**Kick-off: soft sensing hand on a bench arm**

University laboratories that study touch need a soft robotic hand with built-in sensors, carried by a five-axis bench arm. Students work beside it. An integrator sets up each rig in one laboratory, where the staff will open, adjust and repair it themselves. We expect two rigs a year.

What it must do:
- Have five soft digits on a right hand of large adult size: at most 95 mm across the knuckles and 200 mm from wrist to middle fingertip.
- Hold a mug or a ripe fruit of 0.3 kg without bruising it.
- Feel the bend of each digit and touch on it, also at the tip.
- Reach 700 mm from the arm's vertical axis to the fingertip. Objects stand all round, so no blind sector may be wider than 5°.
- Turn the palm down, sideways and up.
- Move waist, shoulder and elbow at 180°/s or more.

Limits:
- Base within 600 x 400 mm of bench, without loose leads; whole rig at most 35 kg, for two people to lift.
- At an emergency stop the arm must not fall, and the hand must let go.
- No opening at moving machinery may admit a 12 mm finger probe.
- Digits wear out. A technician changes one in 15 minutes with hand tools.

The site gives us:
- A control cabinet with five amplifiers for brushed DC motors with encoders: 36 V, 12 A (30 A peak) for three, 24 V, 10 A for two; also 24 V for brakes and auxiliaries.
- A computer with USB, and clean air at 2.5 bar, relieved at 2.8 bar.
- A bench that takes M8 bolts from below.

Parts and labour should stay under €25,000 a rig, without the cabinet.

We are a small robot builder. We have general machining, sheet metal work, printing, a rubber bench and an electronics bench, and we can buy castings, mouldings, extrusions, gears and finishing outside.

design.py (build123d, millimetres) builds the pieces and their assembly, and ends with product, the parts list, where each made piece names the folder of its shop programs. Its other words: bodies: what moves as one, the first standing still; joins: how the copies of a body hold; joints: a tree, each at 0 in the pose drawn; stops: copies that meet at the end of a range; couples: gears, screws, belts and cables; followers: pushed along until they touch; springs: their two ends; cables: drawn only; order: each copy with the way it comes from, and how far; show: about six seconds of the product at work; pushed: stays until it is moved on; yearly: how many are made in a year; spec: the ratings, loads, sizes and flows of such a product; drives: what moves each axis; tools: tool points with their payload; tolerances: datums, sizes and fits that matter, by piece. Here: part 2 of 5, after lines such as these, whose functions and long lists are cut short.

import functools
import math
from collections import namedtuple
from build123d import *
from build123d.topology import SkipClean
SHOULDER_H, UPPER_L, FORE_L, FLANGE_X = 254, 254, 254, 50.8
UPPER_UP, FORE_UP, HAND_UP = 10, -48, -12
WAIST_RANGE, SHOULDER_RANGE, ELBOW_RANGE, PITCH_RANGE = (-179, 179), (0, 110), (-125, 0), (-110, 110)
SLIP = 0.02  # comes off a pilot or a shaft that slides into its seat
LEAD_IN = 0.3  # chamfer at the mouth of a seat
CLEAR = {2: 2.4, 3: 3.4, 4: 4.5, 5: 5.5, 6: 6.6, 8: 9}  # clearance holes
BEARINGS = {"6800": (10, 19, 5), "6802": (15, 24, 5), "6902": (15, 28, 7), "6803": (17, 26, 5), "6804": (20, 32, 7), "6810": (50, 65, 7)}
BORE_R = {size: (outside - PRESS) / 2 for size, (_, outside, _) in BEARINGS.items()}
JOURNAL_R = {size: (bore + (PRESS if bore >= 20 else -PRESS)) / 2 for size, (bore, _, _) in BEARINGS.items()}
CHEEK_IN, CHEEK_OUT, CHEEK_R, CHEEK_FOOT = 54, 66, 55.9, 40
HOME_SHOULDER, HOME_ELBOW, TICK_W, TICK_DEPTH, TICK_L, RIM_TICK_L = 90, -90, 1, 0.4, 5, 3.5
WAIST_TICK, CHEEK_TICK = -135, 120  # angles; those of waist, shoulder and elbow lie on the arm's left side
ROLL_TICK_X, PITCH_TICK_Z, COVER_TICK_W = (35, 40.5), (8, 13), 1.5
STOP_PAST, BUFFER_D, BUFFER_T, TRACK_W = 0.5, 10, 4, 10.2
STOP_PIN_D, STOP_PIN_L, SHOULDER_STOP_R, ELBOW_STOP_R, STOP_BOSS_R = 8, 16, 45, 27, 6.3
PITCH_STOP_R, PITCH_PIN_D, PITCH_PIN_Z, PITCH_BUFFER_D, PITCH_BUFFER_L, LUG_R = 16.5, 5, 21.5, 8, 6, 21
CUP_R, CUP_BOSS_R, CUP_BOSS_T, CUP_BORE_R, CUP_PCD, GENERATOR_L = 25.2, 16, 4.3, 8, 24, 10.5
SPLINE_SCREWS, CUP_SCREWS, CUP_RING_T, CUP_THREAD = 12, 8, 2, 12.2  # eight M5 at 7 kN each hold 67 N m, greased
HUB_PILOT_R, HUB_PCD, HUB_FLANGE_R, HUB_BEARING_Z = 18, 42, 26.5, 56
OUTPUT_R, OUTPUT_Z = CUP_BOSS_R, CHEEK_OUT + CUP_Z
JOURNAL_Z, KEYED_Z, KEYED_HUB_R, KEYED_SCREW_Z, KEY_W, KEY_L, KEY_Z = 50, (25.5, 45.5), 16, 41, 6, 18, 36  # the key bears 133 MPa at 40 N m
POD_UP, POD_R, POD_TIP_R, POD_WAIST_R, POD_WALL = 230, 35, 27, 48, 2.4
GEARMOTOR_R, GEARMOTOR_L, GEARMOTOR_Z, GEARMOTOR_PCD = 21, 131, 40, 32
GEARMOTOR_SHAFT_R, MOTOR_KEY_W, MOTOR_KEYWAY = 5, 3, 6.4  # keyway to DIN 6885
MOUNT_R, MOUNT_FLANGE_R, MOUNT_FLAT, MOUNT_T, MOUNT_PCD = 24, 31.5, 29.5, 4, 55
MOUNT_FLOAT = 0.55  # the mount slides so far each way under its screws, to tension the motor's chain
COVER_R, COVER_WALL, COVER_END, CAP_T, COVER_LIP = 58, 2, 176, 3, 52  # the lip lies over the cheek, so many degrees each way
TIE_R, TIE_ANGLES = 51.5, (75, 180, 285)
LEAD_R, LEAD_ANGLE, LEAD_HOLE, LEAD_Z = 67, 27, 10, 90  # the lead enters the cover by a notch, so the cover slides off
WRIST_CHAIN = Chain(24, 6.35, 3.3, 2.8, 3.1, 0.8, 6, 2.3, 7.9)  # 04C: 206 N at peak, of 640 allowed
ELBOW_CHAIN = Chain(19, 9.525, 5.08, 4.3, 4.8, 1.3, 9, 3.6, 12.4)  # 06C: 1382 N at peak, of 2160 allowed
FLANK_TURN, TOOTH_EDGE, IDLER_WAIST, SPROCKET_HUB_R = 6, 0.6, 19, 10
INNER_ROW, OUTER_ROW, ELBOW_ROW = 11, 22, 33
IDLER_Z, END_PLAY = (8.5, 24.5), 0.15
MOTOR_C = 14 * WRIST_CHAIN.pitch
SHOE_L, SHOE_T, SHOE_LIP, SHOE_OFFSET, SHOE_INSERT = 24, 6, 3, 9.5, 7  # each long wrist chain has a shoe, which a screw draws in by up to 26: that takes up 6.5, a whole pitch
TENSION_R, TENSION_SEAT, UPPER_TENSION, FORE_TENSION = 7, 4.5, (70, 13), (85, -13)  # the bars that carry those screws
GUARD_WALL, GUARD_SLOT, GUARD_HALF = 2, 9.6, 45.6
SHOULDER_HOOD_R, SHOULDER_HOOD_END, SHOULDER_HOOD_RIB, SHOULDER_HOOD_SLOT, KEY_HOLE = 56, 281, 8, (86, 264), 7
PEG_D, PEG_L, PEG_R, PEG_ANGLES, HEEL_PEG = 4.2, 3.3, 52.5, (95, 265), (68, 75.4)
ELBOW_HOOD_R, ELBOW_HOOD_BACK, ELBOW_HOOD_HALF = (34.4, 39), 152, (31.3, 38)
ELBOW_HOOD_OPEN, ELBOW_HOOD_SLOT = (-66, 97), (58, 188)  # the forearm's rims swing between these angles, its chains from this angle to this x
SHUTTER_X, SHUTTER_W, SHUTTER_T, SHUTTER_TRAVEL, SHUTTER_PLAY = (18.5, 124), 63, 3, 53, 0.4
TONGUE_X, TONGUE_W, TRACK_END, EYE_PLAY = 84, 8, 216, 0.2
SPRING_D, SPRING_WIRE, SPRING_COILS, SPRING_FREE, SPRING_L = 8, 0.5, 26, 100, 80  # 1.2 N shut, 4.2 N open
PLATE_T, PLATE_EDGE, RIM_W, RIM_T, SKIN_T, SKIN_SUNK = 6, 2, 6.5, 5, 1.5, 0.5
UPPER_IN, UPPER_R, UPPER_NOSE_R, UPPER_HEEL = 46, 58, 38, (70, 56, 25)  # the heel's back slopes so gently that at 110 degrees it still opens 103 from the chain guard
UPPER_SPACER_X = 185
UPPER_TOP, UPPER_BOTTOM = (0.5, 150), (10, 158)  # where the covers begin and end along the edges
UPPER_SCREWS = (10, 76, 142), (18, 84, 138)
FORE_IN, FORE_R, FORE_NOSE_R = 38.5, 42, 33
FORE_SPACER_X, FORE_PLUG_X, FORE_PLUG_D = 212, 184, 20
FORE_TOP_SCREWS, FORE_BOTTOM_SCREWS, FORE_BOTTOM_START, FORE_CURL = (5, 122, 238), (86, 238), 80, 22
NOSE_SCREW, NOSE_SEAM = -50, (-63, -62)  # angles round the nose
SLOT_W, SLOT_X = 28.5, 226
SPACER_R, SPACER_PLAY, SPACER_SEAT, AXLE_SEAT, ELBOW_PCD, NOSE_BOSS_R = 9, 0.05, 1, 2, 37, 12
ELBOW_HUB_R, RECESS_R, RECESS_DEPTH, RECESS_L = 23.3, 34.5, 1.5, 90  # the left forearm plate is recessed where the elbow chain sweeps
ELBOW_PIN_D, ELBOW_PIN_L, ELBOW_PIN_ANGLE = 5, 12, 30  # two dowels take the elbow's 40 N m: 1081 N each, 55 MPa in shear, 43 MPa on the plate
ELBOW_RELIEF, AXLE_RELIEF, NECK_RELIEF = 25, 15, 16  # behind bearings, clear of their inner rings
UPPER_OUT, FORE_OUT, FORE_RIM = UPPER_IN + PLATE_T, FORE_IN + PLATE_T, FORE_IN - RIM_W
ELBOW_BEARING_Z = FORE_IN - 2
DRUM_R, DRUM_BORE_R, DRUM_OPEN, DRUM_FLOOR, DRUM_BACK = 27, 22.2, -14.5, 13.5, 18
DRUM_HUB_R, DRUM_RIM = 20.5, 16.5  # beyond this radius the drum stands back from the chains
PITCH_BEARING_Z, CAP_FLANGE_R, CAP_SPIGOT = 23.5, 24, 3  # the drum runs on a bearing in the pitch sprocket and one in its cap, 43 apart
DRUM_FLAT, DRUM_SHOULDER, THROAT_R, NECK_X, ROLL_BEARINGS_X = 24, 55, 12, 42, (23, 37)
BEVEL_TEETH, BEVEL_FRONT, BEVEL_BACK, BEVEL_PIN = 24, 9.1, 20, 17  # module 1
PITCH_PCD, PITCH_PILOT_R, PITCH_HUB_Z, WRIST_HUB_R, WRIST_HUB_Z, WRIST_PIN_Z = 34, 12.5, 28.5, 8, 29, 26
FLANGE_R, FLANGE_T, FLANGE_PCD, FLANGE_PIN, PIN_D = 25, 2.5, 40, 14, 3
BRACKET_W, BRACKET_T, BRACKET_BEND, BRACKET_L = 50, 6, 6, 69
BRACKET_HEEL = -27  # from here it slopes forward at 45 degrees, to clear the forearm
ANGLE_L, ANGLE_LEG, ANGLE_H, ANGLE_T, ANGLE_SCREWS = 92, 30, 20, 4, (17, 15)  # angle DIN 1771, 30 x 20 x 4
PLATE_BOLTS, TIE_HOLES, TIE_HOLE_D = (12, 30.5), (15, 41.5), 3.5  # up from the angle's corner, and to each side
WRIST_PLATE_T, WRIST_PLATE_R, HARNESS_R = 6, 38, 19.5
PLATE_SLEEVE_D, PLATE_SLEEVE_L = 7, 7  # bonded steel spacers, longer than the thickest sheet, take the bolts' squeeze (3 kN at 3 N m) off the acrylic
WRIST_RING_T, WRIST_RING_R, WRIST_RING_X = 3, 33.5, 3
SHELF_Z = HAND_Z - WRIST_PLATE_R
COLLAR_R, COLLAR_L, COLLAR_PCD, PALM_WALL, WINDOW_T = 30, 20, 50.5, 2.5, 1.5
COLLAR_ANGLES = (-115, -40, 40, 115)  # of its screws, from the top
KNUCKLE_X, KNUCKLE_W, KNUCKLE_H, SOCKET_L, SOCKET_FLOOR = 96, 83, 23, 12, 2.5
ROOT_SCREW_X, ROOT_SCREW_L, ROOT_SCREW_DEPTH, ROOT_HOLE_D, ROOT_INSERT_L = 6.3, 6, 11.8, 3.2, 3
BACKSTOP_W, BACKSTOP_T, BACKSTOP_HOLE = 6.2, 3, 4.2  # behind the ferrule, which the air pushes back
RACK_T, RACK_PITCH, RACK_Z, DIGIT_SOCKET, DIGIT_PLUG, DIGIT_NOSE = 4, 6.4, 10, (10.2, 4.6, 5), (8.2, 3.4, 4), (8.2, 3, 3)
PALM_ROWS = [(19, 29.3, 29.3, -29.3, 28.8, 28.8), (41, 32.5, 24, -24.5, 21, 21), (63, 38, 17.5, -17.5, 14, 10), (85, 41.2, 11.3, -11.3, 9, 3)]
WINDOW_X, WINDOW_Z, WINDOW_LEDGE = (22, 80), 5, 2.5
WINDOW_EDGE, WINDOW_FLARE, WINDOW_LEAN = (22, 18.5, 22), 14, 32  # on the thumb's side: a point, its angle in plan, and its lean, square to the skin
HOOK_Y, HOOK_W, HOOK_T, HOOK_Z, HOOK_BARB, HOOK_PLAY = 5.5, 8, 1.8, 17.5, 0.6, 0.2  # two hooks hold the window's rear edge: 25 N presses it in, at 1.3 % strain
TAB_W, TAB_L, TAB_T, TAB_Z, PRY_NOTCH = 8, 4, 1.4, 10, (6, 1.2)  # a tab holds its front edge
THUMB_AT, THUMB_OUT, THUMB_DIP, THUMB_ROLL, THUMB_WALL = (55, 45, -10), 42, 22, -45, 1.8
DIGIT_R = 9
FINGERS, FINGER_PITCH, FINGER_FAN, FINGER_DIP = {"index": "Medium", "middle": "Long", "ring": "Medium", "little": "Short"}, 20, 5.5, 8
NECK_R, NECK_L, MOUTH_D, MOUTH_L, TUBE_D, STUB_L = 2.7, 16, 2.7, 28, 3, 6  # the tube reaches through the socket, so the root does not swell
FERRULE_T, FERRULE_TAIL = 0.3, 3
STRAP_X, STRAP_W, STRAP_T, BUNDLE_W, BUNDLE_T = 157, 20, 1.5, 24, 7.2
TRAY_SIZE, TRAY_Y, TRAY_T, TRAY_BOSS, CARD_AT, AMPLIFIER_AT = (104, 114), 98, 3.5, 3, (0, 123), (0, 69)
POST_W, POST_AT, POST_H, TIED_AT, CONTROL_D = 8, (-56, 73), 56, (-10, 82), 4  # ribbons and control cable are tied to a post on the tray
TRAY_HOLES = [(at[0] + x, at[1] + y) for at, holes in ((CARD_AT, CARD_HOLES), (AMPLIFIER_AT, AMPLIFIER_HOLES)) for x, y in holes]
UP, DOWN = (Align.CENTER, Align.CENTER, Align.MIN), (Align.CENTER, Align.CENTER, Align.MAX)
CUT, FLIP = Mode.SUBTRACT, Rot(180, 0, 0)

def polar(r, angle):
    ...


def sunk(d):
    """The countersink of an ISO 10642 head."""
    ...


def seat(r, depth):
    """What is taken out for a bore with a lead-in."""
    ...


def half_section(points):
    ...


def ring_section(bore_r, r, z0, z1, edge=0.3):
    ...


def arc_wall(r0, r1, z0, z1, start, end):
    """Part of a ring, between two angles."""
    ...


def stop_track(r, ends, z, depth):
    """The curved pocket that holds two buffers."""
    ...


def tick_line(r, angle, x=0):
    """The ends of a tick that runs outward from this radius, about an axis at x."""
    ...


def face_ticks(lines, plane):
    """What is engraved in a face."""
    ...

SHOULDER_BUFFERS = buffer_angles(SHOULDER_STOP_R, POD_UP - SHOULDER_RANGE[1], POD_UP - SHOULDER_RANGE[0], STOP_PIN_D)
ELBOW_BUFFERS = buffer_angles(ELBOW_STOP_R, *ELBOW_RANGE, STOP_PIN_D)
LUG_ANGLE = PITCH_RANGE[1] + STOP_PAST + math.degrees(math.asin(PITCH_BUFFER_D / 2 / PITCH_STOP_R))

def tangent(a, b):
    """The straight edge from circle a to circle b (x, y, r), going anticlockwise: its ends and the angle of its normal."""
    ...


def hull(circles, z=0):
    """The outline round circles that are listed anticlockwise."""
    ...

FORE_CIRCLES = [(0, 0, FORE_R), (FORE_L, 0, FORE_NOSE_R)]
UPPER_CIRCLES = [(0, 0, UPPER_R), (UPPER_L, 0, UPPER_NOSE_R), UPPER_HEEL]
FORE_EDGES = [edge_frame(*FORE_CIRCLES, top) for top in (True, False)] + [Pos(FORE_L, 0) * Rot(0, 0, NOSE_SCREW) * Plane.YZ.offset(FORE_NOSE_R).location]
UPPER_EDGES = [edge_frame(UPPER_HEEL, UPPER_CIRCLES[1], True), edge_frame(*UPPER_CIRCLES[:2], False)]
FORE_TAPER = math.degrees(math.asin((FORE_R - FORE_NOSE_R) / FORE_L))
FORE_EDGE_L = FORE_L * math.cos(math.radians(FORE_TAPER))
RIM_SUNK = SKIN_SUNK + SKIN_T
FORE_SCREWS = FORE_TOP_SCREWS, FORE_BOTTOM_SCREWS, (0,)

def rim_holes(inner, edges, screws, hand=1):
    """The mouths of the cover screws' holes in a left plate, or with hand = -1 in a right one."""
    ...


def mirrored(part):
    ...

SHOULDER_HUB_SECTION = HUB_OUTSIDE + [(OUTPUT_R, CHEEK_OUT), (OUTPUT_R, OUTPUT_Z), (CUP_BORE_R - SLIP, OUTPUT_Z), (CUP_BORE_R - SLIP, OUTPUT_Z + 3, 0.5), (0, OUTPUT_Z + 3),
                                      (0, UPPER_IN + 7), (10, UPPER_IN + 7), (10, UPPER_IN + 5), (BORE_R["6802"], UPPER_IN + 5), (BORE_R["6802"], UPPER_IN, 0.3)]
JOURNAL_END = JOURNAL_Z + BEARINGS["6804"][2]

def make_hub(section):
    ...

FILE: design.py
def make_shoulder_hub():
    with BuildPart() as hub:
        add(make_hub(SHOULDER_HUB_SECTION))
        with Locations((0, 0, OUTPUT_Z)):
            with PolarLocations(CUP_PCD / 2, CUP_SCREWS):
                Hole(2.5, CUP_THREAD)
    return hub.part


AXLE_R, AXLE_BORE_R = JOURNAL_R["6802"], JOURNAL_R["6802"] + SLIP / 2
KEYED_R, SHAFT_FLANGE_Z = 10, JOURNAL_END + 0.5
DRIVE_SHAFT_SECTION = [(0, -UPPER_IN - 5), (AXLE_R, -UPPER_IN - 5, 0.8), (AXLE_R, IDLER_Z[1]), (8.8, IDLER_Z[1]), (8.8, KEYED_Z[0]), (KEYED_R - SLIP / 2, KEYED_Z[0], 0.5), (KEYED_R - SLIP / 2, JOURNAL_Z - 2),
                       (JOURNAL_R["6804"], JOURNAL_Z - 1), (JOURNAL_R["6804"], JOURNAL_END), (11.8, JOURNAL_END), (11.8, SHAFT_FLANGE_Z), (OUTPUT_R, SHAFT_FLANGE_Z, 0.3), (OUTPUT_R, OUTPUT_Z, 0.3),
                       (CUP_BORE_R - SLIP, OUTPUT_Z), (CUP_BORE_R - SLIP, OUTPUT_Z + 3, 0.5), (0, OUTPUT_Z + 3)]
KEY_FLOOR, KEYWAY_TOP = 6.5, 12.8  # keyways to DIN 6885


def make_elbow_drive_shaft():
    with BuildPart() as shaft:
        revolve(half_section(DRIVE_SHAFT_SECTION), Axis.Z)
        with Locations((0, 0, OUTPUT_Z)):
            with PolarLocations(CUP_PCD / 2, CUP_SCREWS):
                Hole(2.5, OUTPUT_Z - SHAFT_FLANGE_Z - 1.2)
        with BuildSketch(Plane.YZ.offset(KEY_FLOOR)):
            with Locations((0, KEY_Z)):
                SlotOverall(KEY_L, KEY_W, rotation=90)
        extrude(amount=KEY_W, mode=CUT)
    return shaft.part


MOUNT_SECTION = [(12.55, GEARMOTOR_Z - MOUNT_T, 0.3), (MOUNT_R - SLIP, GEARMOTOR_Z - MOUNT_T, 0.8), (MOUNT_R - SLIP, CHEEK_OUT), (MOUNT_FLANGE_R, CHEEK_OUT, 0.3),
                 (MOUNT_FLANGE_R, CHEEK_OUT + MOUNT_T, 0.3), (GEARMOTOR_R + 0.5, CHEEK_OUT + MOUNT_T, 0.5), (GEARMOTOR_R + 0.5, GEARMOTOR_Z), (12.55, GEARMOTOR_Z, 0.3)]


def make_wrist_motor_mount():
    with BuildPart() as mount:
        revolve(half_section(MOUNT_SECTION), Axis.Z)
        with PolarLocations(GEARMOTOR_PCD / 2, 4, 45):
            Hole(CLEAR[4] / 2)
        with PolarLocations(MOUNT_PCD / 2, 3):
            Hole(CLEAR[3] / 2 + MOUNT_FLOAT)
        with Locations((-MOUNT_FLAT - 5, 0, CHEEK_OUT)):  # clears the motor cover
            Box(10, MOUNT_FLANGE_R, MOUNT_T, align=UP, mode=CUT)
    return mount.part


MOTOR_COVER_SECTION = ring_section(COVER_R - COVER_WALL, COVER_R, CHEEK_IN, COVER_END)


def make_motor_cover():
    with BuildPart() as cover:
        revolve(half_section(MOTOR_COVER_SECTION), Axis.Z)
        with Locations((-polar(COVER_R, COVER_LIP)[0], 0, CHEEK_IN)):
            Box(2 * COVER_R, 2 * COVER_R, CHEEK_OUT - CHEEK_IN, align=(Align.MIN, Align.CENTER, Align.MIN), mode=CUT)
        with Locations(*[Rot(0, 0, s * LEAD_ANGLE) * Pos(COVER_R, 0) for s in (-1, 1)]):
            Box(4 * COVER_WALL, LEAD_HOLE, LEAD_Z, align=UP, mode=CUT)
    return cover.part


def make_motor_pod():
    """The end cap of a motor cover, with the tapering hood of the wrist motor behind it."""
    def outlines(wall):
        return [hull([(0, 0, POD_WAIST_R - wall), (MOTOR_C, 0, r - wall)], z) for r, z in ((POD_R, CHEEK_OUT), (POD_TIP_R, COVER_END))]

    with BuildPart() as pod:
        loft(outlines(0), ruled=True)
        loft(outlines(POD_WALL), ruled=True, mode=CUT)
        Cylinder(COVER_R + 0.3, COVER_END, align=UP, mode=CUT)
        with BuildSketch(Plane.XY.offset(COVER_END)):
            Circle(COVER_R + 0.5)
            add(hull([(0, 0, POD_WAIST_R + 0.2), (MOTOR_C, 0, POD_TIP_R + 0.2)]))
        extrude(amount=CAP_T)
        fillet(pod.edges().group_by(Axis.Z)[-1], 2)
        with BuildSketch(Plane.XY.offset(COVER_END)):
            Circle(COVER_R - COVER_WALL - 0.2)
            Circle(COVER_R - COVER_WALL - 2, mode=CUT)
            with Locations(*[polar(TIE_R, a) for a in TIE_ANGLES]):
                Circle(6, mode=CUT)
        extrude(amount=-4)
        with Locations(*[polar(TIE_R, a) for a in TIE_ANGLES]):
            Hole(CLEAR[4] / 2)
    return pod.part


# ---------------------------------------------------------------- sprockets

def pitch_r(chain):
    return chain.pitch / 2 / math.sin(math.pi / chain.teeth)


def tip_r(chain):
    return round(pitch_r(chain) + chain.pitch / 4, 1)


def tooth_gap(chain):
    """An ISO 606 gap on the x axis: the radius of the roller's seat, where the seat ends and where the flank ends."""
    r, half = 0.505 * chain.roller, 70 - 45 / chain.teeth
    end = Vector(pitch_r(chain), 0) + polar(r, 180 - half)
    return r, end, end + polar(chain.pitch / 2, 90 - half + FLANK_TURN)


def tooth_gaps(chain, row):
    r, end, tip = tooth_gap(chain)
    with BuildSketch() as gap:
        with BuildLine():
            bed = ThreePointArc((end.X, -end.Y), (pitch_r(chain) - r, 0), end)
            flank = TangentArc(end, tip, tangent=bed % 1)
            mirror(flank, Plane.XZ)
            Line((tip.X, -tip.Y), tip)
        make_face()
    with BuildSketch(Plane.XY.offset(row - chain.tooth / 2)) as gaps:
        with PolarLocations(0, chain.teeth):
            add(gap.sketch)
    return gaps.sketch


def tooth_row(chain, row, below, above):
    """The corners of a row of teeth in a turned section, between hubs of these radii."""
    low, high = row - chain.tooth / 2, row + chain.tooth / 2
    return [(below, low), (tip_r(chain), low, TOOTH_EDGE), (tip_r(chain), high, TOOTH_EDGE), (above, high)]


def toothed(section, chain, *rows):
    with BuildPart() as sprocket:
        revolve(half_section(section), Axis.Z)
        for row in rows:
            extrude(tooth_gaps(chain, row), chain.tooth, dir=(0, 0, 1), mode=CUT)
    return sprocket.part


def radial(r, z):
    """On the +x side of a round piece, looking outward."""
    return Pos(r, 0, z) * Rot(0, 90, 0)


def two_seats(size, low, high):
    """The corners of a bore with a bearing in each end, from the top down."""
    r, width = BORE_R[size], BEARINGS[size][2]
    return [(r, high, LEAD_IN), (r, high - width), (r - 1.5, high - width), (r - 1.5, low + width), (r, low + width), (r, low, LEAD_IN)]


IDLER_SECTION = [(16, IDLER_Z[0], 0.3), *tooth_row(WRIST_CHAIN, INNER_ROW, 16, IDLER_WAIST), *tooth_row(WRIST_CHAIN, OUTER_ROW, IDLER_WAIST, 16),
                 (16, IDLER_Z[1], 0.3), *two_seats("6802", *IDLER_Z)]


def make_idler_sprocket():
    return toothed(IDLER_SECTION, WRIST_CHAIN, INNER_ROW, OUTER_ROW)


MOTOR_HUB_Z = 34
MOTOR_SPROCKET_SECTION, ROLL_SPROCKET_SECTION = [
    [(bore_r, BEVEL_BACK, 0.3), (hub_r, BEVEL_BACK), *tooth_row(WRIST_CHAIN, OUTER_ROW, hub_r, hub_r), (hub_r, end, 0.3), (bore_r, end, 0.3)]
    for bore_r, hub_r, end in ((GEARMOTOR_SHAFT_R, SPROCKET_HUB_R, MOTOR_HUB_Z), (JOURNAL_R["6800"] + SLIP / 2, WRIST_HUB_R, WRIST_HUB_Z))]
DRIVE_SPROCKET_SECTION = [(KEYED_R, KEYED_Z[0], 0.5), (KEYED_HUB_R, KEYED_Z[0], 0.5), *tooth_row(ELBOW_CHAIN, ELBOW_ROW, KEYED_HUB_R, KEYED_HUB_R), (KEYED_HUB_R, KEYED_Z[1], 0.5), (KEYED_R, KEYED_Z[1], 0.5)]
MOTOR_SCREW, KEYED_SCREW = Rot(0, 0, 180) * radial(SPROCKET_HUB_R, 29), Rot(0, 0, 90) * radial(KEYED_HUB_R, KEYED_SCREW_Z)


def keyed(wheel, keyway, width, screw):
    """The key takes the torque; a set screw keeps the sprocket in its row."""
    with BuildPart() as sprocket:
        add(wheel)
        Box(keyway, width, UPPER_IN, align=(Align.MIN, Align.CENTER, Align.MIN), mode=CUT)
        with Locations(screw):
            Hole(2, 7)
    return sprocket.part


def make_motor_sprocket():
    return keyed(toothed(MOTOR_SPROCKET_SECTION, WRIST_CHAIN, OUTER_ROW), MOTOR_KEYWAY, MOTOR_KEY_W, MOTOR_SCREW)


def make_elbow_drive_sprocket():
    return keyed(toothed(DRIVE_SPROCKET_SECTION, ELBOW_CHAIN, ELBOW_ROW), KEYWAY_TOP, KEY_W, KEYED_SCREW)


def make_roll_sprocket():
    with BuildPart() as sprocket:
        add(toothed(ROLL_SPROCKET_SECTION, WRIST_CHAIN, OUTER_ROW))
        with Locations(radial(WRIST_HUB_R, WRIST_PIN_Z)):
            Hole(PIN_D / 2)
    return sprocket.part


PITCH_SPROCKET_SECTION = [(PITCH_PILOT_R - SLIP, DRUM_FLOOR + 0.5, 0.5), (PITCH_PILOT_R - SLIP, DRUM_BACK), (DRUM_HUB_R, DRUM_BACK, 0.3), *tooth_row(WRIST_CHAIN, OUTER_ROW, DRUM_HUB_R, DRUM_HUB_R),
                          (DRUM_HUB_R, PITCH_HUB_Z, 0.3), (BORE_R["6800"], PITCH_HUB_Z, LEAD_IN), (BORE_R["6800"], PITCH_BEARING_Z), (NECK_RELIEF / 2, PITCH_BEARING_Z), (NECK_RELIEF / 2, DRUM_FLOOR + 0.5, 0.3)]


def make_pitch_sprocket():
    with BuildPart() as sprocket:
        add(toothed(PITCH_SPROCKET_SECTION, WRIST_CHAIN, OUTER_ROW))
        with PolarLocations(PITCH_PCD / 2, 4, 45):
            Hole(CLEAR[3] / 2)
        with Locations((PITCH_STOP_R, 0)):
            Hole(PITCH_PIN_D / 2)
    return sprocket.part


ELBOW_SPROCKET_Z = ELBOW_ROW - ELBOW_CHAIN.tooth / 2
ELBOW_SPROCKET_SECTION = [(12, ELBOW_SPROCKET_Z, 0.3), *tooth_row(ELBOW_CHAIN, ELBOW_ROW, 12, ELBOW_HUB_R)[1:], (ELBOW_HUB_R, FORE_IN, 0.3), (14 + SLIP, FORE_IN, 0.3),
                          (14 + SLIP, ELBOW_BEARING_Z), (12, ELBOW_BEARING_Z)]
# where a gap of the drive sprocket, and one of the elbow sprocket, lies when the chain runs along the upper arm
SHAFT_PHASE, ELBOW_PHASE = [(90 - pitches * 360 / ELBOW_CHAIN.teeth) % (360 / ELBOW_CHAIN.teeth) + UPPER_UP for pitches in (0, UPPER_L / ELBOW_CHAIN.pitch)]


def make_elbow_sprocket():
    with BuildPart() as sprocket:
        add(toothed(ELBOW_SPROCKET_SECTION, ELBOW_CHAIN, ELBOW_ROW))
        with PolarLocations(ELBOW_PCD / 2, 6):
            Hole(CLEAR[4] / 2)
        with PolarLocations(ELBOW_PCD / 2, 2, ELBOW_PIN_ANGLE):
            Hole(ELBOW_PIN_D / 2)
    return sprocket.part


# ---------------------------------------------------------------- upper arm and forearm

def link_plate(circles, inner, edges, rims, screws, spacers):
    """A side plate with rims for the covers, and seats for the spacer and the tension bar."""
    with BuildPart() as plate:
        extrude(hull(circles, inner), PLATE_T)
        fillet(plate.edges().group_by(Axis.Z)[-1], PLATE_EDGE)
        for edge, (start, end) in zip(edges, rims):
            a, b = [(edge * Pos(x, 0, -RIM_SUNK - RIM_T / 2)).position for x in (start, end)]
            with BuildSketch(Plane.XY.offset(inner)):
                SlotCenterPoint((a + b) / 2, b, RIM_T)
            extrude(amount=-RIM_W)
        with Locations(rim_holes(inner, edges, screws)):
            Hole(1.5, RIM_T)
        for at, r in zip(spacers, (SPACER_R, TENSION_R)):
            with Locations(Pos(*at, inner) * FLIP):
                add(seat(r + SPACER_PLAY, SPACER_SEAT), mode=CUT)
            with Locations((*at, inner + PLATE_T)):
                CounterSinkHole(**sunk(5))
    return plate.part


UPPER_BARS, FORE_BARS = ((UPPER_SPACER_X, 0), UPPER_TENSION), ((FORE_SPACER_X, 0), FORE_TENSION)
PEGS = [*[polar(PEG_R, angle) for angle in PEG_ANGLES], HEEL_PEG]
UPPER_TICKS = [tick_line(CHEEK_R + 1, CHEEK_TICK - HOME_SHOULDER), tick_line(UPPER_NOSE_R - PLATE_EDGE - 1 - TICK_L, HOME_ELBOW, UPPER_L)]
FORE_TICKS = [tick_line(UPPER_NOSE_R + 1, 0)]


def upper_arm_plate():
    with BuildPart() as plate:
        add(link_plate(UPPER_CIRCLES, UPPER_IN, UPPER_EDGES, [(a + 3, b - 3) for a, b in (UPPER_TOP, UPPER_BOTTOM)], UPPER_SCREWS, UPPER_BARS))
        with Locations(Pos(0, 0, UPPER_IN) * FLIP):
            add(seat(HUB_PILOT_R, PLATE_T), mode=CUT)
        with PolarLocations(HUB_PCD / 2, 6):
            Hole(1.5)
        with Locations(Pos(UPPER_L, 0, UPPER_IN) * FLIP):
            add(seat(AXLE_BORE_R, AXLE_SEAT), mode=CUT)
        with Locations((UPPER_L, 0, UPPER_OUT)):
            CounterSinkHole(**sunk(5))
        with Locations(*[(*at, UPPER_IN) for at in PEGS]):
            Hole(PEG_D / 2, PEG_L)
        add(stop_track(SHOULDER_STOP_R, SHOULDER_BUFFERS, UPPER_OUT - BUFFER_T, BUFFER_T), mode=CUT)
    return plate.part


def make_left_upper_arm_plate():
    with BuildPart() as plate:
        add(upper_arm_plate())
        add(face_ticks(UPPER_TICKS, Plane.XY.offset(UPPER_OUT)), mode=CUT)
    return plate.part


def make_right_upper_arm_plate():
    with BuildPart() as plate:
        add(upper_arm_plate())
        add(Pos(UPPER_L, 0) * stop_track(ELBOW_STOP_R, ELBOW_BUFFERS, UPPER_IN, BUFFER_T), mode=CUT)
    return mirrored(plate.part)


def forearm_plate():
    rims = (1, FORE_EDGE_L - 12), (FORE_BOTTOM_START + 2, FORE_EDGE_L - 12), (-1.5, 1.5)
    with BuildPart() as plate:
        add(link_plate(FORE_CIRCLES, FORE_IN, FORE_EDGES, rims, FORE_SCREWS, FORE_BARS))
        with Locations((FORE_L, 0, FORE_IN)):
            Cylinder(NOSE_BOSS_R, RIM_W, align=DOWN)
        with Locations(Pos(FORE_L, 0, FORE_RIM) * FLIP):
            add(seat(BORE_R["6800"], 5), mode=CUT)
            Hole(AXLE_RELIEF / 2, 6)
        with Locations(Pos(0, 0, FORE_IN) * FLIP):
            add(seat(BORE_R["6902"], ELBOW_BEARING_Z + 7 - FORE_IN), mode=CUT)
            Hole(ELBOW_RELIEF / 2)
        with Locations((FORE_PLUG_X, 0)):
            Hole(FORE_PLUG_D / 2)
    return plate.part


def chain_sweep():
    """Where the elbow chain's runs pass, from the straight arm to the folded one."""
    folded = Rot(0, 0, 183 - ELBOW_RANGE[0]) * Pos(RECESS_L, RECESS_R - 6)
    return hull([(0, 0, RECESS_R), (-FORE_R, RECESS_R - 6, 6), (-FORE_R, -FORE_R, 6), (*tuple(folded.position)[:2], 6)], FORE_IN)


def make_left_forearm_plate():
    with BuildPart() as recess:
        extrude(chain_sweep(), RECESS_DEPTH)
        Hole(ELBOW_HUB_R)
    with BuildPart() as plate:
        add(forearm_plate())
        add(recess.part, mode=CUT)
        with PolarLocations(ELBOW_PCD / 2, 6, ELBOW_PHASE - FORE_UP):
            Hole(2)
        with PolarLocations(ELBOW_PCD / 2, 2, ELBOW_PHASE - FORE_UP + ELBOW_PIN_ANGLE):
            Hole(ELBOW_PIN_D / 2)
        add(face_ticks(FORE_TICKS, Plane.XY.offset(FORE_OUT)), mode=CUT)
    return plate.part


def make_right_forearm_plate():
    """It carries the elbow's stop pin, and the lug that stops the wrist."""
    with BuildSketch(Plane.XY.offset(FORE_RIM)) as lug:
        with Locations((FORE_L, 0)):
            Circle(LUG_R)
            Polygon((0, 0), *[polar(2 * LUG_R, angle) for angle in (LUG_ANGLE, 180, -LUG_ANGLE)], align=None, mode=Mode.INTERSECT)
            Circle(NOSE_BOSS_R)
        fillet(lug.vertices().filter_by(lambda corner: math.hypot(corner.X - FORE_L, corner.Y) < NOSE_BOSS_R + 0.1 and corner.X < FORE_L), 3.2)
        with Locations((FORE_L, 0)):
            Circle(NOSE_BOSS_R - 1, mode=CUT)
    with BuildPart() as plate:
        add(forearm_plate())
        extrude(lug.sketch, RIM_W, dir=(0, 0, 1))
        with Locations((ELBOW_STOP_R, 0, FORE_IN)):
            Cylinder(STOP_BOSS_R, RIM_W, align=DOWN)
            Hole(STOP_PIN_D / 2)
    return mirrored(plate.part)


def bar_section(r, half):
    return [(0, -half), (r, -half, 0.5), (r, half, 0.5), (0, half)]


UPPER_SPACER_SECTION, FORE_SPACER_SECTION = bar_section(SPACER_R, UPPER_IN + SPACER_SEAT), bar_section(SPACER_R, FORE_IN + SPACER_SEAT)
ELBOW_AXLE_SECTION, BAR_THREAD = bar_section(AXLE_R, UPPER_IN + AXLE_SEAT), (5, 17)


UPPER_TENSION_SECTION, FORE_TENSION_SECTION = bar_section(TENSION_R, UPPER_IN + SPACER_SEAT), bar_section(TENSION_R, FORE_IN + SPACER_SEAT)
UPPER_SHOES, FORE_SHOES = INNER_ROW + SHOE_OFFSET, OUTER_ROW - SHOE_OFFSET  # the shoes' screws, from the middle plane


def turned_bar(section, shoes=None):
    """Tapped at both ends; a tension bar is drilled across for the screws of two shoes."""
    with BuildPart() as bar:
        revolve(half_section(section), Axis.Z)
        with Locations(*[(0, 0, z) for r, z, *_ in section if r == 0]):
            Hole(BAR_THREAD[0] / 2, BAR_THREAD[1])
        if shoes:
            with Locations(*[Pos(0, TENSION_R, s * shoes) * Rot(-90, 0, 0) for s in (-1, 1)]):
                CounterBoreHole(CLEAR[5] / 2, 5, TENSION_R - TENSION_SEAT)
    return bar.part


def make_upper_arm_spacer():
    return turned_bar(UPPER_SPACER_SECTION)


def make_forearm_spacer():
    return turned_bar(FORE_SPACER_SECTION)


def make_upper_arm_tension_bar():
    return turned_bar(UPPER_TENSION_SECTION, UPPER_SHOES)


def make_forearm_tension_bar():
    return turned_bar(FORE_TENSION_SECTION, FORE_SHOES)


def make_elbow_axle():
    return turned_bar(ELBOW_AXLE_SECTION)


# bore, outside and length of the sleeves between bearings, and their outer edges; each stack has end play
SLEEVES = {"Thin sleeve": (15.1, 18, 2.5), "Elbow sleeve": (15.1, 18, ELBOW_BEARING_Z - IDLER_Z[1]), "Middle sleeve": (15.1, 18, 2 * IDLER_Z[0] - 2 * END_PLAY),
           "Shoulder sleeve": (15.1, 18, UPPER_IN - IDLER_Z[1] - END_PLAY), "Idler sleeve": (15.1, 20.6, IDLER_Z[1] - IDLER_Z[0] - 10, 1.5),
           "Wrist sleeve": (10.1, 12.8, FORE_RIM - WRIST_HUB_Z), "Axle sleeve": (10.1, 12.8, FORE_RIM - PITCH_HUB_Z - END_PLAY),
           "Neck sleeve": (16.5, 18.9, ROLL_BEARINGS_X[1] - ROLL_BEARINGS_X[0] - 5), "Hub ring": (50.1, 54, HUB_BEARING_Z - UPPER_OUT - 0.2)}

def sleeve_section(name):
    bore, outside, length, edge = (*SLEEVES[name], 0.2)[:4]
    return [(bore / 2, 0, 0.2), (outside / 2, 0, edge), (outside / 2, length, edge), (bore / 2, length, 0.2)]


def make_sleeve(name):
    with BuildPart() as sleeve:
        revolve(half_section(sleeve_section(name)), Axis.Z)
    return sleeve.part


SHOE_Y = pitch_r(WRIST_CHAIN) + WRIST_CHAIN.height / 2


def make_chain_shoe():
    """A channel that rides on the back of one chain; its screw runs along z, in an insert."""
    channel, half = WRIST_CHAIN.width + 0.7, SHOE_L / 2
    with BuildPart() as shoe:
        with Locations((0, -5)):
            Box(SHOE_L, 5 + SHOE_OFFSET + channel / 2 + 1.7, SHOE_T + SHOE_LIP, align=(Align.CENTER, Align.MIN, Align.MAX))
        with BuildSketch(Plane.XZ.offset(-SHOE_OFFSET)):
            Polygon((-half, -SHOE_T - SHOE_LIP), (half, -SHOE_T - SHOE_LIP), (half, 2 - SHOE_T), (half - 4, -SHOE_T), (4 - half, -SHOE_T), (-half, 2 - SHOE_T), align=None)
        extrude(amount=channel / 2, both=True, mode=CUT)
        Hole(3, SHOE_INSERT + 0.5)
        Hole(CLEAR[5] / 2)
    return shoe.part


def make_shoulder_hood():
    """Closes the back of the upper arm up to the top cover; the motors' chains pass in two slots, a key for the chain shoes in two holes. Its pegs lie in the side plates."""
    r, (x, y, heel_r) = SHOULDER_HOOD_R, UPPER_HEEL
    crest = Vector(x, y) + polar(2 * heel_r, tangent(UPPER_CIRCLES[1], UPPER_HEEL)[2])

    def band(depth, z):
        outer, inner = [hull([(0, 0, r - inset), (x, y, heel_r + r - UPPER_R - inset)]) for inset in (0, depth)]
        with BuildSketch(Plane.XY.offset(z)) as plan:
            add(outer)
            add(inner, mode=CUT)
            Polygon((0, 0), polar(2 * r, SHOULDER_HOOD_END), (UPPER_L, 0), (crest.X, crest.Y), (x, y), align=None, mode=CUT)
        return plan.sketch

    wall, ribs = band(GUARD_WALL, -GUARD_HALF), [band(SHOULDER_HOOD_RIB, z) for z in (-GUARD_HALF, -GUARD_WALL / 2, GUARD_HALF - GUARD_WALL)]
    with BuildPart() as hood:
        extrude(wall, 2 * GUARD_HALF)
        for rib in ribs:
            extrude(rib, GUARD_WALL)
        for s in (-1, 1):
            add(arc_wall(r - 3, r + 6, s * OUTER_ROW - GUARD_SLOT / 2, s * OUTER_ROW + GUARD_SLOT / 2, *SHOULDER_HOOD_SLOT), mode=CUT)
            with Locations(Pos(UPPER_TENSION[0], y + heel_r, s * UPPER_SHOES) * Rot(-90, 0, 0)):
                Hole(KEY_HOLE / 2, SHOULDER_HOOD_RIB)
            with Locations(*[Pos(*at, s * GUARD_HALF) * Rot(90 - 90 * s, 0, 0) for at in PEGS]):
                Cylinder(3, 6, align=DOWN)
                Cylinder(PEG_D / 2 - 0.15, PEG_L, align=UP)
    return hood.part


def make_elbow_hood():
    """Runs round all chains at the elbow; the forearm's two pass in slots. It sits on the middle sleeve and on the spacer."""
    (inside, outside), (narrow, wide), elbow = ELBOW_HOOD_R, ELBOW_HOOD_HALF, Pos(UPPER_L, 0)

    def plan(r, nose_r):
        with BuildSketch() as outline:
            with Locations(elbow):
                Rectangle(UPPER_L - ELBOW_HOOD_BACK, 2 * r, align=(Align.MAX, Align.CENTER))
                Circle(nose_r)
        return outline.sketch

    shell, room = plan(inside + GUARD_WALL, outside), plan(inside, inside)
    with BuildPart() as hood:
        extrude(shell, wide, both=True)
        extrude(room, wide, both=True, mode=CUT)
        for s in (-1, 1):
            add(elbow * arc_wall(inside - 1, outside + 1, s * narrow, s * (wide + 1), *ELBOW_HOOD_OPEN), mode=CUT)
            add(elbow * arc_wall(inside - 1, outside + 1, s * OUTER_ROW - GUARD_SLOT / 2, s * OUTER_ROW + GUARD_SLOT / 2, -90, ELBOW_HOOD_SLOT[0]), mode=CUT)
            with Locations((UPPER_L, 0, s * OUTER_ROW)):
                Box(UPPER_L - ELBOW_HOOD_SLOT[1], outside + 1, GUARD_SLOT, align=(Align.MAX, Align.MAX, Align.CENTER), mode=CUT)
        extrude(shell, GUARD_WALL / 2, both=True)
        with Locations((UPPER_SPACER_X, 0)):
            Cylinder(SPACER_R + 0.3 + GUARD_WALL, 2 * GUARD_HALF)
        with Locations((UPPER_SPACER_X, 0), elbow):
            Hole(SPACER_R + 0.3)
    return hood.part


SHUTTER_FLOOR = FORE_EDGES[1] * Pos(0, 0, -RIM_SUNK) * FLIP  # on the bottom cover's inner face: x toward the wrist, z inward
FROM_X = (Align.MIN, Align.CENTER, Align.MIN)


def make_elbow_shutter():
    """A blade that slides on the forearm's bottom cover, with a round nose for the hood and a tongue for the track and the spring."""
    nose, tail = SHUTTER_X
    with BuildPart() as shutter:
        with Locations((nose, 0)):
            Box(tail - nose, SHUTTER_W, SHUTTER_T, align=FROM_X)
        fillet(shutter.edges().filter_by(Axis.Y).group_by(Axis.X)[0], SHUTTER_T / 2 - 0.1)
        with Locations((TONGUE_X, 0)):
            Box(tail - TONGUE_X, TONGUE_W, SPRING_D, align=FROM_X)
    return shutter.part


def make_shutter_track():
    """A channel over tongue and spring, with a stop at each end of the shutter's travel. It hangs on the tension bar and the spacer."""
    width, height, open_end = TONGUE_W + 2 * SHUTTER_PLAY, SPRING_D + 2 * SHUTTER_PLAY, SHUTTER_X[1] + SHUTTER_TRAVEL
    with BuildPart() as track:
        with Locations((FORE_BOTTOM_START, 0, SHUTTER_PLAY)):
            Box(TRACK_END - FORE_BOTTOM_START, width + 2 * GUARD_WALL, height + GUARD_WALL, align=FROM_X)
        for at, r, length in zip(FORE_BARS, (SPACER_R, TENSION_R), (2 * (FORE_IN - EYE_PLAY), width + 2 * GUARD_WALL)):
            eye = (SHUTTER_FLOOR.inverse() * Pos(*at)).position
            with Locations(eye):
                Box(TONGUE_W, width + 2 * GUARD_WALL, eye.Z - height, align=DOWN)
                Cylinder(r + EYE_PLAY + GUARD_WALL, length, rotation=(90, 0, 0))
                Cylinder(r + EYE_PLAY, length, rotation=(90, 0, 0), mode=CUT)
        with Locations((TONGUE_X, 0)):
            Box(SHUTTER_X[1] + SPRING_L - TONGUE_X, width, height, align=FROM_X, mode=CUT)
        Box(open_end, SHUTTER_W, SHUTTER_T + SHUTTER_PLAY, align=FROM_X, mode=CUT)
    return track.part


def make_shutter_spring():
    with BuildPart() as spring:
        Cylinder(SPRING_D / 2, SPRING_L, align=UP)
        Hole(SPRING_D / 2 - SPRING_WIRE)
    return spring.part


def upper_arm_cover(span, screws):
    with BuildPart() as cover:
        with BuildSketch():
            with Locations((sum(span) / 2, 0)):
                RectangleRounded(span[1] - span[0], 2 * UPPER_IN - 0.6, 1.5)
            with Locations(*[(x, s * (UPPER_IN - RIM_W / 2)) for x in screws for s in (-1, 1)]):
                Circle(CLEAR[3] / 2, mode=CUT)
        extrude(amount=SKIN_T)
    return cover.part


def make_upper_arm_top_cover():
    return upper_arm_cover(UPPER_TOP, UPPER_SCREWS[0])


def make_upper_arm_bottom_cover():
    return upper_arm_cover(UPPER_BOTTOM, UPPER_SCREWS[1])


FORE_COVER_W, COVER_TICK_X = 2 * FORE_IN - 0.6, FORE_EDGE_L - FORE_NOSE_R * math.tan(math.radians(FORE_TAPER))
FORE_SEATS = [[edge * Pos(x, s * (FORE_IN - RIM_W / 2), -SKIN_SUNK) for x in xs for s in (-1, 1)] for edge, xs in zip(FORE_EDGES, FORE_SCREWS)]


def forearm_cover(top):
    """A strip that is forked where the wrist swings. The upper one curls over the elbow and round the nose, and comes off forward."""
    edge, seam, start = FORE_EDGES[not top], NOSE_SEAM[top], 0 if top else FORE_BOTTOM_START
    corner = 90 - FORE_TAPER if top else FORE_TAPER - 90
    with BuildPart() as cover:
        with BuildSketch():
            with BuildLine():
                ends = []
                for depth in (SKIN_SUNK, RIM_SUNK):
                    straight = Line(*[(edge * Pos(x, 0, -depth)).position for x in (start, FORE_EDGE_L)])
                    nose = CenterArc((FORE_L, 0), FORE_NOSE_R - depth, corner, seam - corner)
                    ends.append((nose @ 1, CenterArc((0, 0), FORE_R - depth, corner, FORE_CURL) @ 1 if top else straight @ 0))
                for outer, inner in zip(*ends):
                    Line(outer, inner)
            make_face()
        extrude(amount=FORE_COVER_W / 2, both=True)
        with Locations((SLOT_X + SLOT_W / 2 + 52, 0)):
            Box(100, 100, SLOT_W, mode=CUT)
        with Locations(edge * Pos(SLOT_X + SLOT_W / 2, 0)):
            Hole(SLOT_W / 2, 2 * RIM_SUNK)
            Box(6, SLOT_W, 4 * RIM_SUNK, align=(Align.MIN, Align.CENTER, Align.CENTER), mode=CUT)
        with Locations([place * Pos(0, 0, 0.1) for places in FORE_SEATS for place in places]):
            Hole(CLEAR[3] / 2, 2 * SKIN_T)
        if top:  # the pitch axis's home mark
            with BuildSketch(Plane(edge)):
                with Locations((COVER_TICK_X, SLOT_W / 2)):
                    SlotCenterToCenter(2 * TICK_L, COVER_TICK_W, 90)
            extrude(amount=-2 * RIM_SUNK, mode=CUT)
    return cover.part


def make_forearm_top_cover():
    return forearm_cover(True)


def make_forearm_bottom_cover():
    return forearm_cover(False)


# ---------------------------------------------------------------- wrist and hand mount

def drum_plan():
    with BuildSketch() as plan:
        Circle(DRUM_R)
        Polygon((0, 0), polar(DRUM_R, -DRUM_SHOULDER), (DRUM_R / math.cos(math.radians(DRUM_SHOULDER)), 0), polar(DRUM_R, DRUM_SHOULDER), align=None)
    return plan.sketch


WRIST_TICKS = {THROAT_R: [(x, 0) for x in ROLL_TICK_X], DRUM_R: [(0, z) for z in PITCH_TICK_Z]}  # on top of the neck and of the drum


def make_wrist_housing():
    """A drum round the mitre gears, open to the left, and a neck for the roll bearings."""
    with BuildPart() as housing:
        extrude(Pos(0, 0, DRUM_OPEN) * drum_plan(), DRUM_BACK - DRUM_OPEN, dir=(0, 0, 1))
        split(bisect_by=Plane.YZ.offset(DRUM_FLAT), keep=Keep.BOTTOM)
        with Locations(radial(DRUM_FLAT, 0)):
            Cylinder(THROAT_R, NECK_X - DRUM_FLAT, align=UP)
        with Locations(Pos(0, 0, DRUM_OPEN) * FLIP):
            add(seat(DRUM_BORE_R, DRUM_FLOOR - DRUM_OPEN), mode=CUT)
        revolve(half_section([(DRUM_HUB_R, DRUM_RIM), (2 * DRUM_R, DRUM_RIM), (2 * DRUM_R, DRUM_BACK), (DRUM_HUB_R, DRUM_BACK)]), Axis.Z, mode=CUT)
        with Locations((0, 0, DRUM_BACK)):
            add(seat(PITCH_PILOT_R, DRUM_BACK - DRUM_FLOOR), mode=CUT)
        with PolarLocations(PITCH_PCD / 2, 4, 45):
            Hole(1.5)
        with Locations(radial(NECK_X, 0)):
            add(seat(BORE_R["6800"], NECK_X - ROLL_BEARINGS_X[0]), mode=CUT)
            Hole(NECK_RELIEF / 2, NECK_X - BEVEL_BACK + 1)
        for r, line in WRIST_TICKS.items():
            add(face_ticks([line], Plane.XZ.offset(r)), mode=CUT)
    return housing.part


CAP_Z, CAP_R = -DRUM_OPEN, DRUM_BORE_R + 0.015
CAP_END = CAP_Z + BEARINGS["6803"][2]
WRIST_CAP_SECTION = [(11.7, DRUM_FLOOR), (CAP_R - 2.5, DRUM_FLOOR), (CAP_R - 2.5, CAP_Z - CAP_SPIGOT), (CAP_R, CAP_Z - CAP_SPIGOT, 0.5), (CAP_R, CAP_Z), (CAP_FLANGE_R, CAP_Z, 0.3), (CAP_FLANGE_R, DRUM_RIM, 0.3),
                     (16, DRUM_RIM), (16, CAP_END, 0.3), (BORE_R["6803"], CAP_END, LEAD_IN), (BORE_R["6803"], CAP_Z), (11.7, CAP_Z)]


def make_wrist_cap():
    """Pressed into the drum's open side; its bearing runs on the hub of the axle's gear."""
    with BuildPart() as cap:
        revolve(half_section(WRIST_CAP_SECTION), Axis.Z)
    return cap.part


WRIST_AXLE_R, AXLE_END = JOURNAL_R["6800"], FORE_RIM + 5
WRIST_AXLE_SECTION = [(0, -AXLE_END), (WRIST_AXLE_R, -AXLE_END, 0.5), (WRIST_AXLE_R, -PITCH_BEARING_Z), (6.3, -PITCH_BEARING_Z), (6.3, BEVEL_FRONT), (WRIST_AXLE_R, BEVEL_FRONT), (WRIST_AXLE_R, AXLE_END, 0.5), (0, AXLE_END)]
AXLE_PINS, ROLL_PIN = [radial(WRIST_AXLE_R, z) for z in (BEVEL_PIN, WRIST_PIN_Z)], Rot(0, 0, 90) * radial(WRIST_AXLE_R, BEVEL_PIN)


def make_wrist_axle():
    with BuildPart() as axle:
        revolve(half_section(WRIST_AXLE_SECTION), Axis.Z)
        with Locations(AXLE_PINS):
            Hole(PIN_D / 2)
    return axle.part


ROLL_SHAFT_SECTION = [(0, BEVEL_FRONT), (WRIST_AXLE_R, BEVEL_FRONT, 0.5), (WRIST_AXLE_R, NECK_X), (6.4, NECK_X), (6.4, NECK_X + 0.5), (THROAT_R + 0.5, NECK_X + 0.5),
                      (FLANGE_R, FLANGE_X - FLANGE_T), (FLANGE_R, FLANGE_X, 0.3), (0, FLANGE_X)]


def make_tool_flange():
    """The roll shaft, with the conical flange on its end."""
    with BuildPart() as flange:
        revolve(half_section(ROLL_SHAFT_SECTION), Axis.Z)
        with PolarLocations(FLANGE_PCD / 2, 4, 45):
            Hole(2)
        with Locations(*[(s * FLANGE_PIN, 0, FLANGE_X) for s in (-1, 1)]):
            Hole(PIN_D / 2, 5.5)
        with Locations(ROLL_PIN):
            Hole(PIN_D / 2)
        with Locations((FLANGE_R, 0, FLANGE_X)):
            Box(2 * TICK_DEPTH, TICK_W, 2 * FLANGE_T, align=DOWN, mode=CUT)
    return flange.part


BRACKET_SCREWS = [Pos(*polar(FLANGE_PCD / 2, 45 + 90 * k), BRACKET_T) for k in range(4)]
BRACKET_PINS = [Pos(s * FLANGE_PIN, 0, BRACKET_T) for s in (-1, 1)]
SHELF_HOLES = [Pos(SHELF_Z, s * ANGLE_SCREWS[1], BRACKET_L - ANGLE_SCREWS[0]) * Rot(0, 90, 0) for s in (-1, 1)]
BRACKET_KNEE = BRACKET_HEEL - SHELF_Z + BRACKET_T  # how far ahead the shelf begins


def make_wrist_bracket():
    """A folded plate: square on the flange, then forward under the hand. z runs along the roll axis, x upward."""
    inset = BRACKET_T * math.tan(math.radians(22.5))
    outer = [(BRACKET_W / 2, 0), (BRACKET_HEEL, 0), (SHELF_Z - BRACKET_T, BRACKET_KNEE), (SHELF_Z - BRACKET_T, BRACKET_L)]
    inner = [(BRACKET_W / 2, BRACKET_T), (BRACKET_HEEL + inset, BRACKET_T), (SHELF_Z, BRACKET_KNEE + inset), (SHELF_Z, BRACKET_L)]
    with BuildPart() as bracket:
        with BuildSketch(Plane.XZ):
            with BuildLine():
                FilletPolyline(outer, radius=BRACKET_BEND + BRACKET_T)
                FilletPolyline(inner, radius=BRACKET_BEND)
                for end in (0, -1):
                    Line(outer[end], inner[end])
            make_face()
        extrude(amount=BRACKET_W / 2, both=True)
        with Locations(BRACKET_SCREWS):
            CounterSinkHole(**sunk(4), depth=BRACKET_T)
        with Locations(BRACKET_PINS):
            Hole(PIN_D / 2, BRACKET_T)
        with Locations(SHELF_HOLES):
            Hole(2, BRACKET_T)
    return bracket.part


ANGLE_BOLTS, ANGLE_TIES = [[Pos(x, s * y) * FLIP for s in (-1, 1)] for x, y in (PLATE_BOLTS, TIE_HOLES)]
ANGLE_FEET = [Pos(0, s * ANGLE_SCREWS[1], ANGLE_SCREWS[0]) * Rot(0, -90, 0) for s in (-1, 1)]


def make_hand_angle():
    """Stands on the bracket and carries the wrist plate; x is upward, z backward."""
    with BuildPart() as angle:
        with BuildSketch(Plane.XZ):
            Rectangle(ANGLE_H, ANGLE_T, align=Align.MIN)
            Rectangle(ANGLE_T, ANGLE_LEG, align=Align.MIN)
        extrude(amount=ANGLE_L / 2, both=True)
        for mouths, d in ((ANGLE_BOLTS, CLEAR[5]), (ANGLE_TIES, TIE_HOLE_D), (ANGLE_FEET, CLEAR[4])):
            with Locations(mouths):
                Hole(d / 2, ANGLE_T)
    return angle.part


COLLAR_SCREWS = [Pos(*polar(COLLAR_PCD / 2, angle)) for angle in COLLAR_ANGLES]


def make_wrist_plate():
    """Clear acrylic, between the collar and the angle; x is upward."""
    with BuildPart() as plate:
        with BuildSketch():
            Circle(WRIST_PLATE_R)
            Rectangle(WRIST_PLATE_R, 2 * WRIST_PLATE_R, align=(Align.MAX, Align.CENTER))
            Circle(HARNESS_R, mode=CUT)
            with Locations(COLLAR_SCREWS):
                Circle(2.2, mode=CUT)
            with Locations((PLATE_BOLTS[0] - WRIST_PLATE_R, 0)):
                with GridLocations(0, 2 * PLATE_BOLTS[1], 1, 2):
                    Circle(PLATE_SLEEVE_D / 2 + 0.15, mode=CUT)
        extrude(amount=WRIST_PLATE_T)
    return plate.part


def make_wrist_ring():
    with BuildPart() as ring:
        Cylinder(WRIST_RING_R, WRIST_RING_T, align=UP)
        Hole(COLLAR_R + 0.1)
    return ring.part


TRAY_SCREWS = [(s * (UPPER_IN - RIM_W / 2), y) for y in UPPER_SCREWS[1][1:] for s in (-1, 1)]


def make_board_tray():
    """Lies on the upper arm's bottom cover, x across it, and shares four of its screws."""
    with BuildPart() as tray:
        for width, z in ((TRAY_SIZE[0], 1), (2 * UPPER_IN - 0.6, 0)):
            with BuildSketch(Plane.XY.offset(z)):
                with Locations((0, TRAY_Y)):
                    RectangleRounded(width, TRAY_SIZE[1], 2)
            extrude(amount=TRAY_T - z)
        (x, y), pad = POST_AT, TIED_AT[0] - BUNDLE_T / 2 - 0.4
        with Locations((x - POST_W / 2, y, 1)):
            Box(POST_W + 2.5, 36, TRAY_T + TRAY_BOSS - 1.5, align=(Align.MIN, Align.CENTER, Align.MIN))
            Box(POST_W, POST_W, POST_H - 1, align=(Align.MIN, Align.CENTER, Align.MIN))
        with Locations((pad, y - POST_W / 2, POST_H - POST_W / 2)):
            Box(pad - x, POST_W, POST_W, align=(Align.MAX, Align.MIN, Align.CENTER))
            Box(POST_W / 2, BUNDLE_W + 1, POST_W, align=(Align.MAX, Align.MIN, Align.CENTER))
            with Locations((-POST_W / 2, 0)):
                Box(1.6, POST_W, 3.2, align=(Align.MAX, Align.MIN, Align.CENTER), mode=CUT)
        with Locations(TRAY_SCREWS):
            Hole(CLEAR[3] / 2)
        with Locations(*[(*at, TRAY_T + TRAY_BOSS) for at in TRAY_HOLES]):
            Cylinder(3.8, TRAY_BOSS, align=DOWN)
            Hole(2, TRAY_T + TRAY_BOSS)
    return tray.part


# ---------------------------------------------------------------- the hand

def digit_section(grow=0, x=0):
    """Round on the back, flat on the palm side."""
    r = DIGIT_R + grow
    with BuildSketch(Plane.YZ.offset(x)) as section:
        Circle(r)
        Rectangle(2 * r, r, align=(Align.CENTER, Align.MAX))
        if grow > 1:
            fillet(section.vertices().group_by(Axis.Y)[0], grow)
    return section.sketch


# where each digit's root face lies in the palm
ROOTS = {name: Pos(KNUCKLE_X, k * FINGER_PITCH, -0.8) * Rot(0, 0, k * FINGER_FAN) * Rot(0, FINGER_DIP, 0) * Pos(-SOCKET_L, 0, 0) for name, k in zip(FINGERS, (1.5, 0.5, -0.5, -1.5))}
ROOTS["thumb"] = Pos(*THUMB_AT) * Rot(0, 0, THUMB_OUT) * Rot(0, THUMB_DIP, 0) * Rot(THUMB_ROLL, 0, 0) * Pos(-SOCKET_L, 0, 0)
SIZES = FINGERS | {"thumb": "Short"}


@functools.cache
def palm_body(wall):
    """The palm between collar and knuckles, this far under its skin."""
    sections = []
    for x, half, top, bottom, r_top, r_bottom in PALM_ROWS:
        with BuildSketch(Plane.YZ.offset(x)) as section:
            Polygon((wall - half, bottom + wall), (half - wall, bottom + wall), (half - wall, top - wall), (wall - half, top - wall), align=None)
            corners = section.vertices().group_by(Axis.Y)
            fillet(corners[0], r_bottom - wall)
            fillet(section.vertices().group_by(Axis.Y)[-1], r_top - wall)
        sections.append(section.sketch)
    return loft(sections)


def window_prism(inset):
    with BuildPart() as prism:
        with Locations((sum(WINDOW_X) / 2, 0, WINDOW_Z + inset)):
            Box(WINDOW_X[1] - WINDOW_X[0] - 2 * inset, 2 * KNUCKLE_W, COLLAR_R, align=UP)
        split(bisect_by=Plane(Pos(*WINDOW_EDGE) * Rot(0, 0, WINDOW_FLARE) * Rot(90 - WINDOW_LEAN, 0, 0)).offset(inset))
    return prism.part


RACK_X, TAB_X = WINDOW_X[0] + WINDOW_LEDGE, WINDOW_X[1] - WINDOW_LEDGE - TAB_L / 2
RACK_Y = {name: k * RACK_PITCH for name, k in zip(ROOTS, (1, 0, -1, -2, 2))}
ROOT_SCREW = Pos(ROOT_SCREW_X, 0, -ROOT_SCREW_DEPTH) * FLIP


def ferrule_backstop():
    """An arm from a socket's floor, with an eye that the ferrule's step bears on."""
    with BuildPart() as backstop:
        with BuildSketch(Plane.YZ.offset(-NECK_L - FERRULE_T)):
            Circle(BACKSTOP_W / 2)
            Rectangle(BACKSTOP_W, DIGIT_R, align=(Align.CENTER, Align.MAX))
            Circle(BACKSTOP_HOLE / 2, mode=CUT)
        extrude(amount=-BACKSTOP_T)
        with Locations((-1, 0, -DIGIT_R - 0.6)):
            Box(NECK_L + FERRULE_T + BACKSTOP_T - 1, BACKSTOP_W, DIGIT_R - NECK_R - 0.4, align=(Align.MAX, Align.CENTER, Align.MIN))
    return backstop.part


def window_hooks(grow=0):
    """They hang in front of the rack; each barb slopes both ways, so the window can be prised off."""
    face, tip = RACK_X + HOOK_PLAY, RACK_X + HOOK_PLAY - HOOK_BARB
    top = PALM_ROWS[0][2] - PALM_WALL - 0.2
    with BuildPart() as hooks:
        with BuildSketch(*[Plane.XZ.offset(s * HOOK_Y) for s in (-1, 1)]):
            Polygon((face + HOOK_T, top), (face, top), (face, HOOK_Z + 0.3), (tip, HOOK_Z), (tip, HOOK_Z - 0.4), (face + 0.2, HOOK_Z - 2), (face + HOOK_T, HOOK_Z - 2), align=None)
            if grow:
                offset(amount=grow, kind=Kind.INTERSECTION)
        extrude(amount=HOOK_W / 2 + 3 * grow, both=True)
    return hooks.part
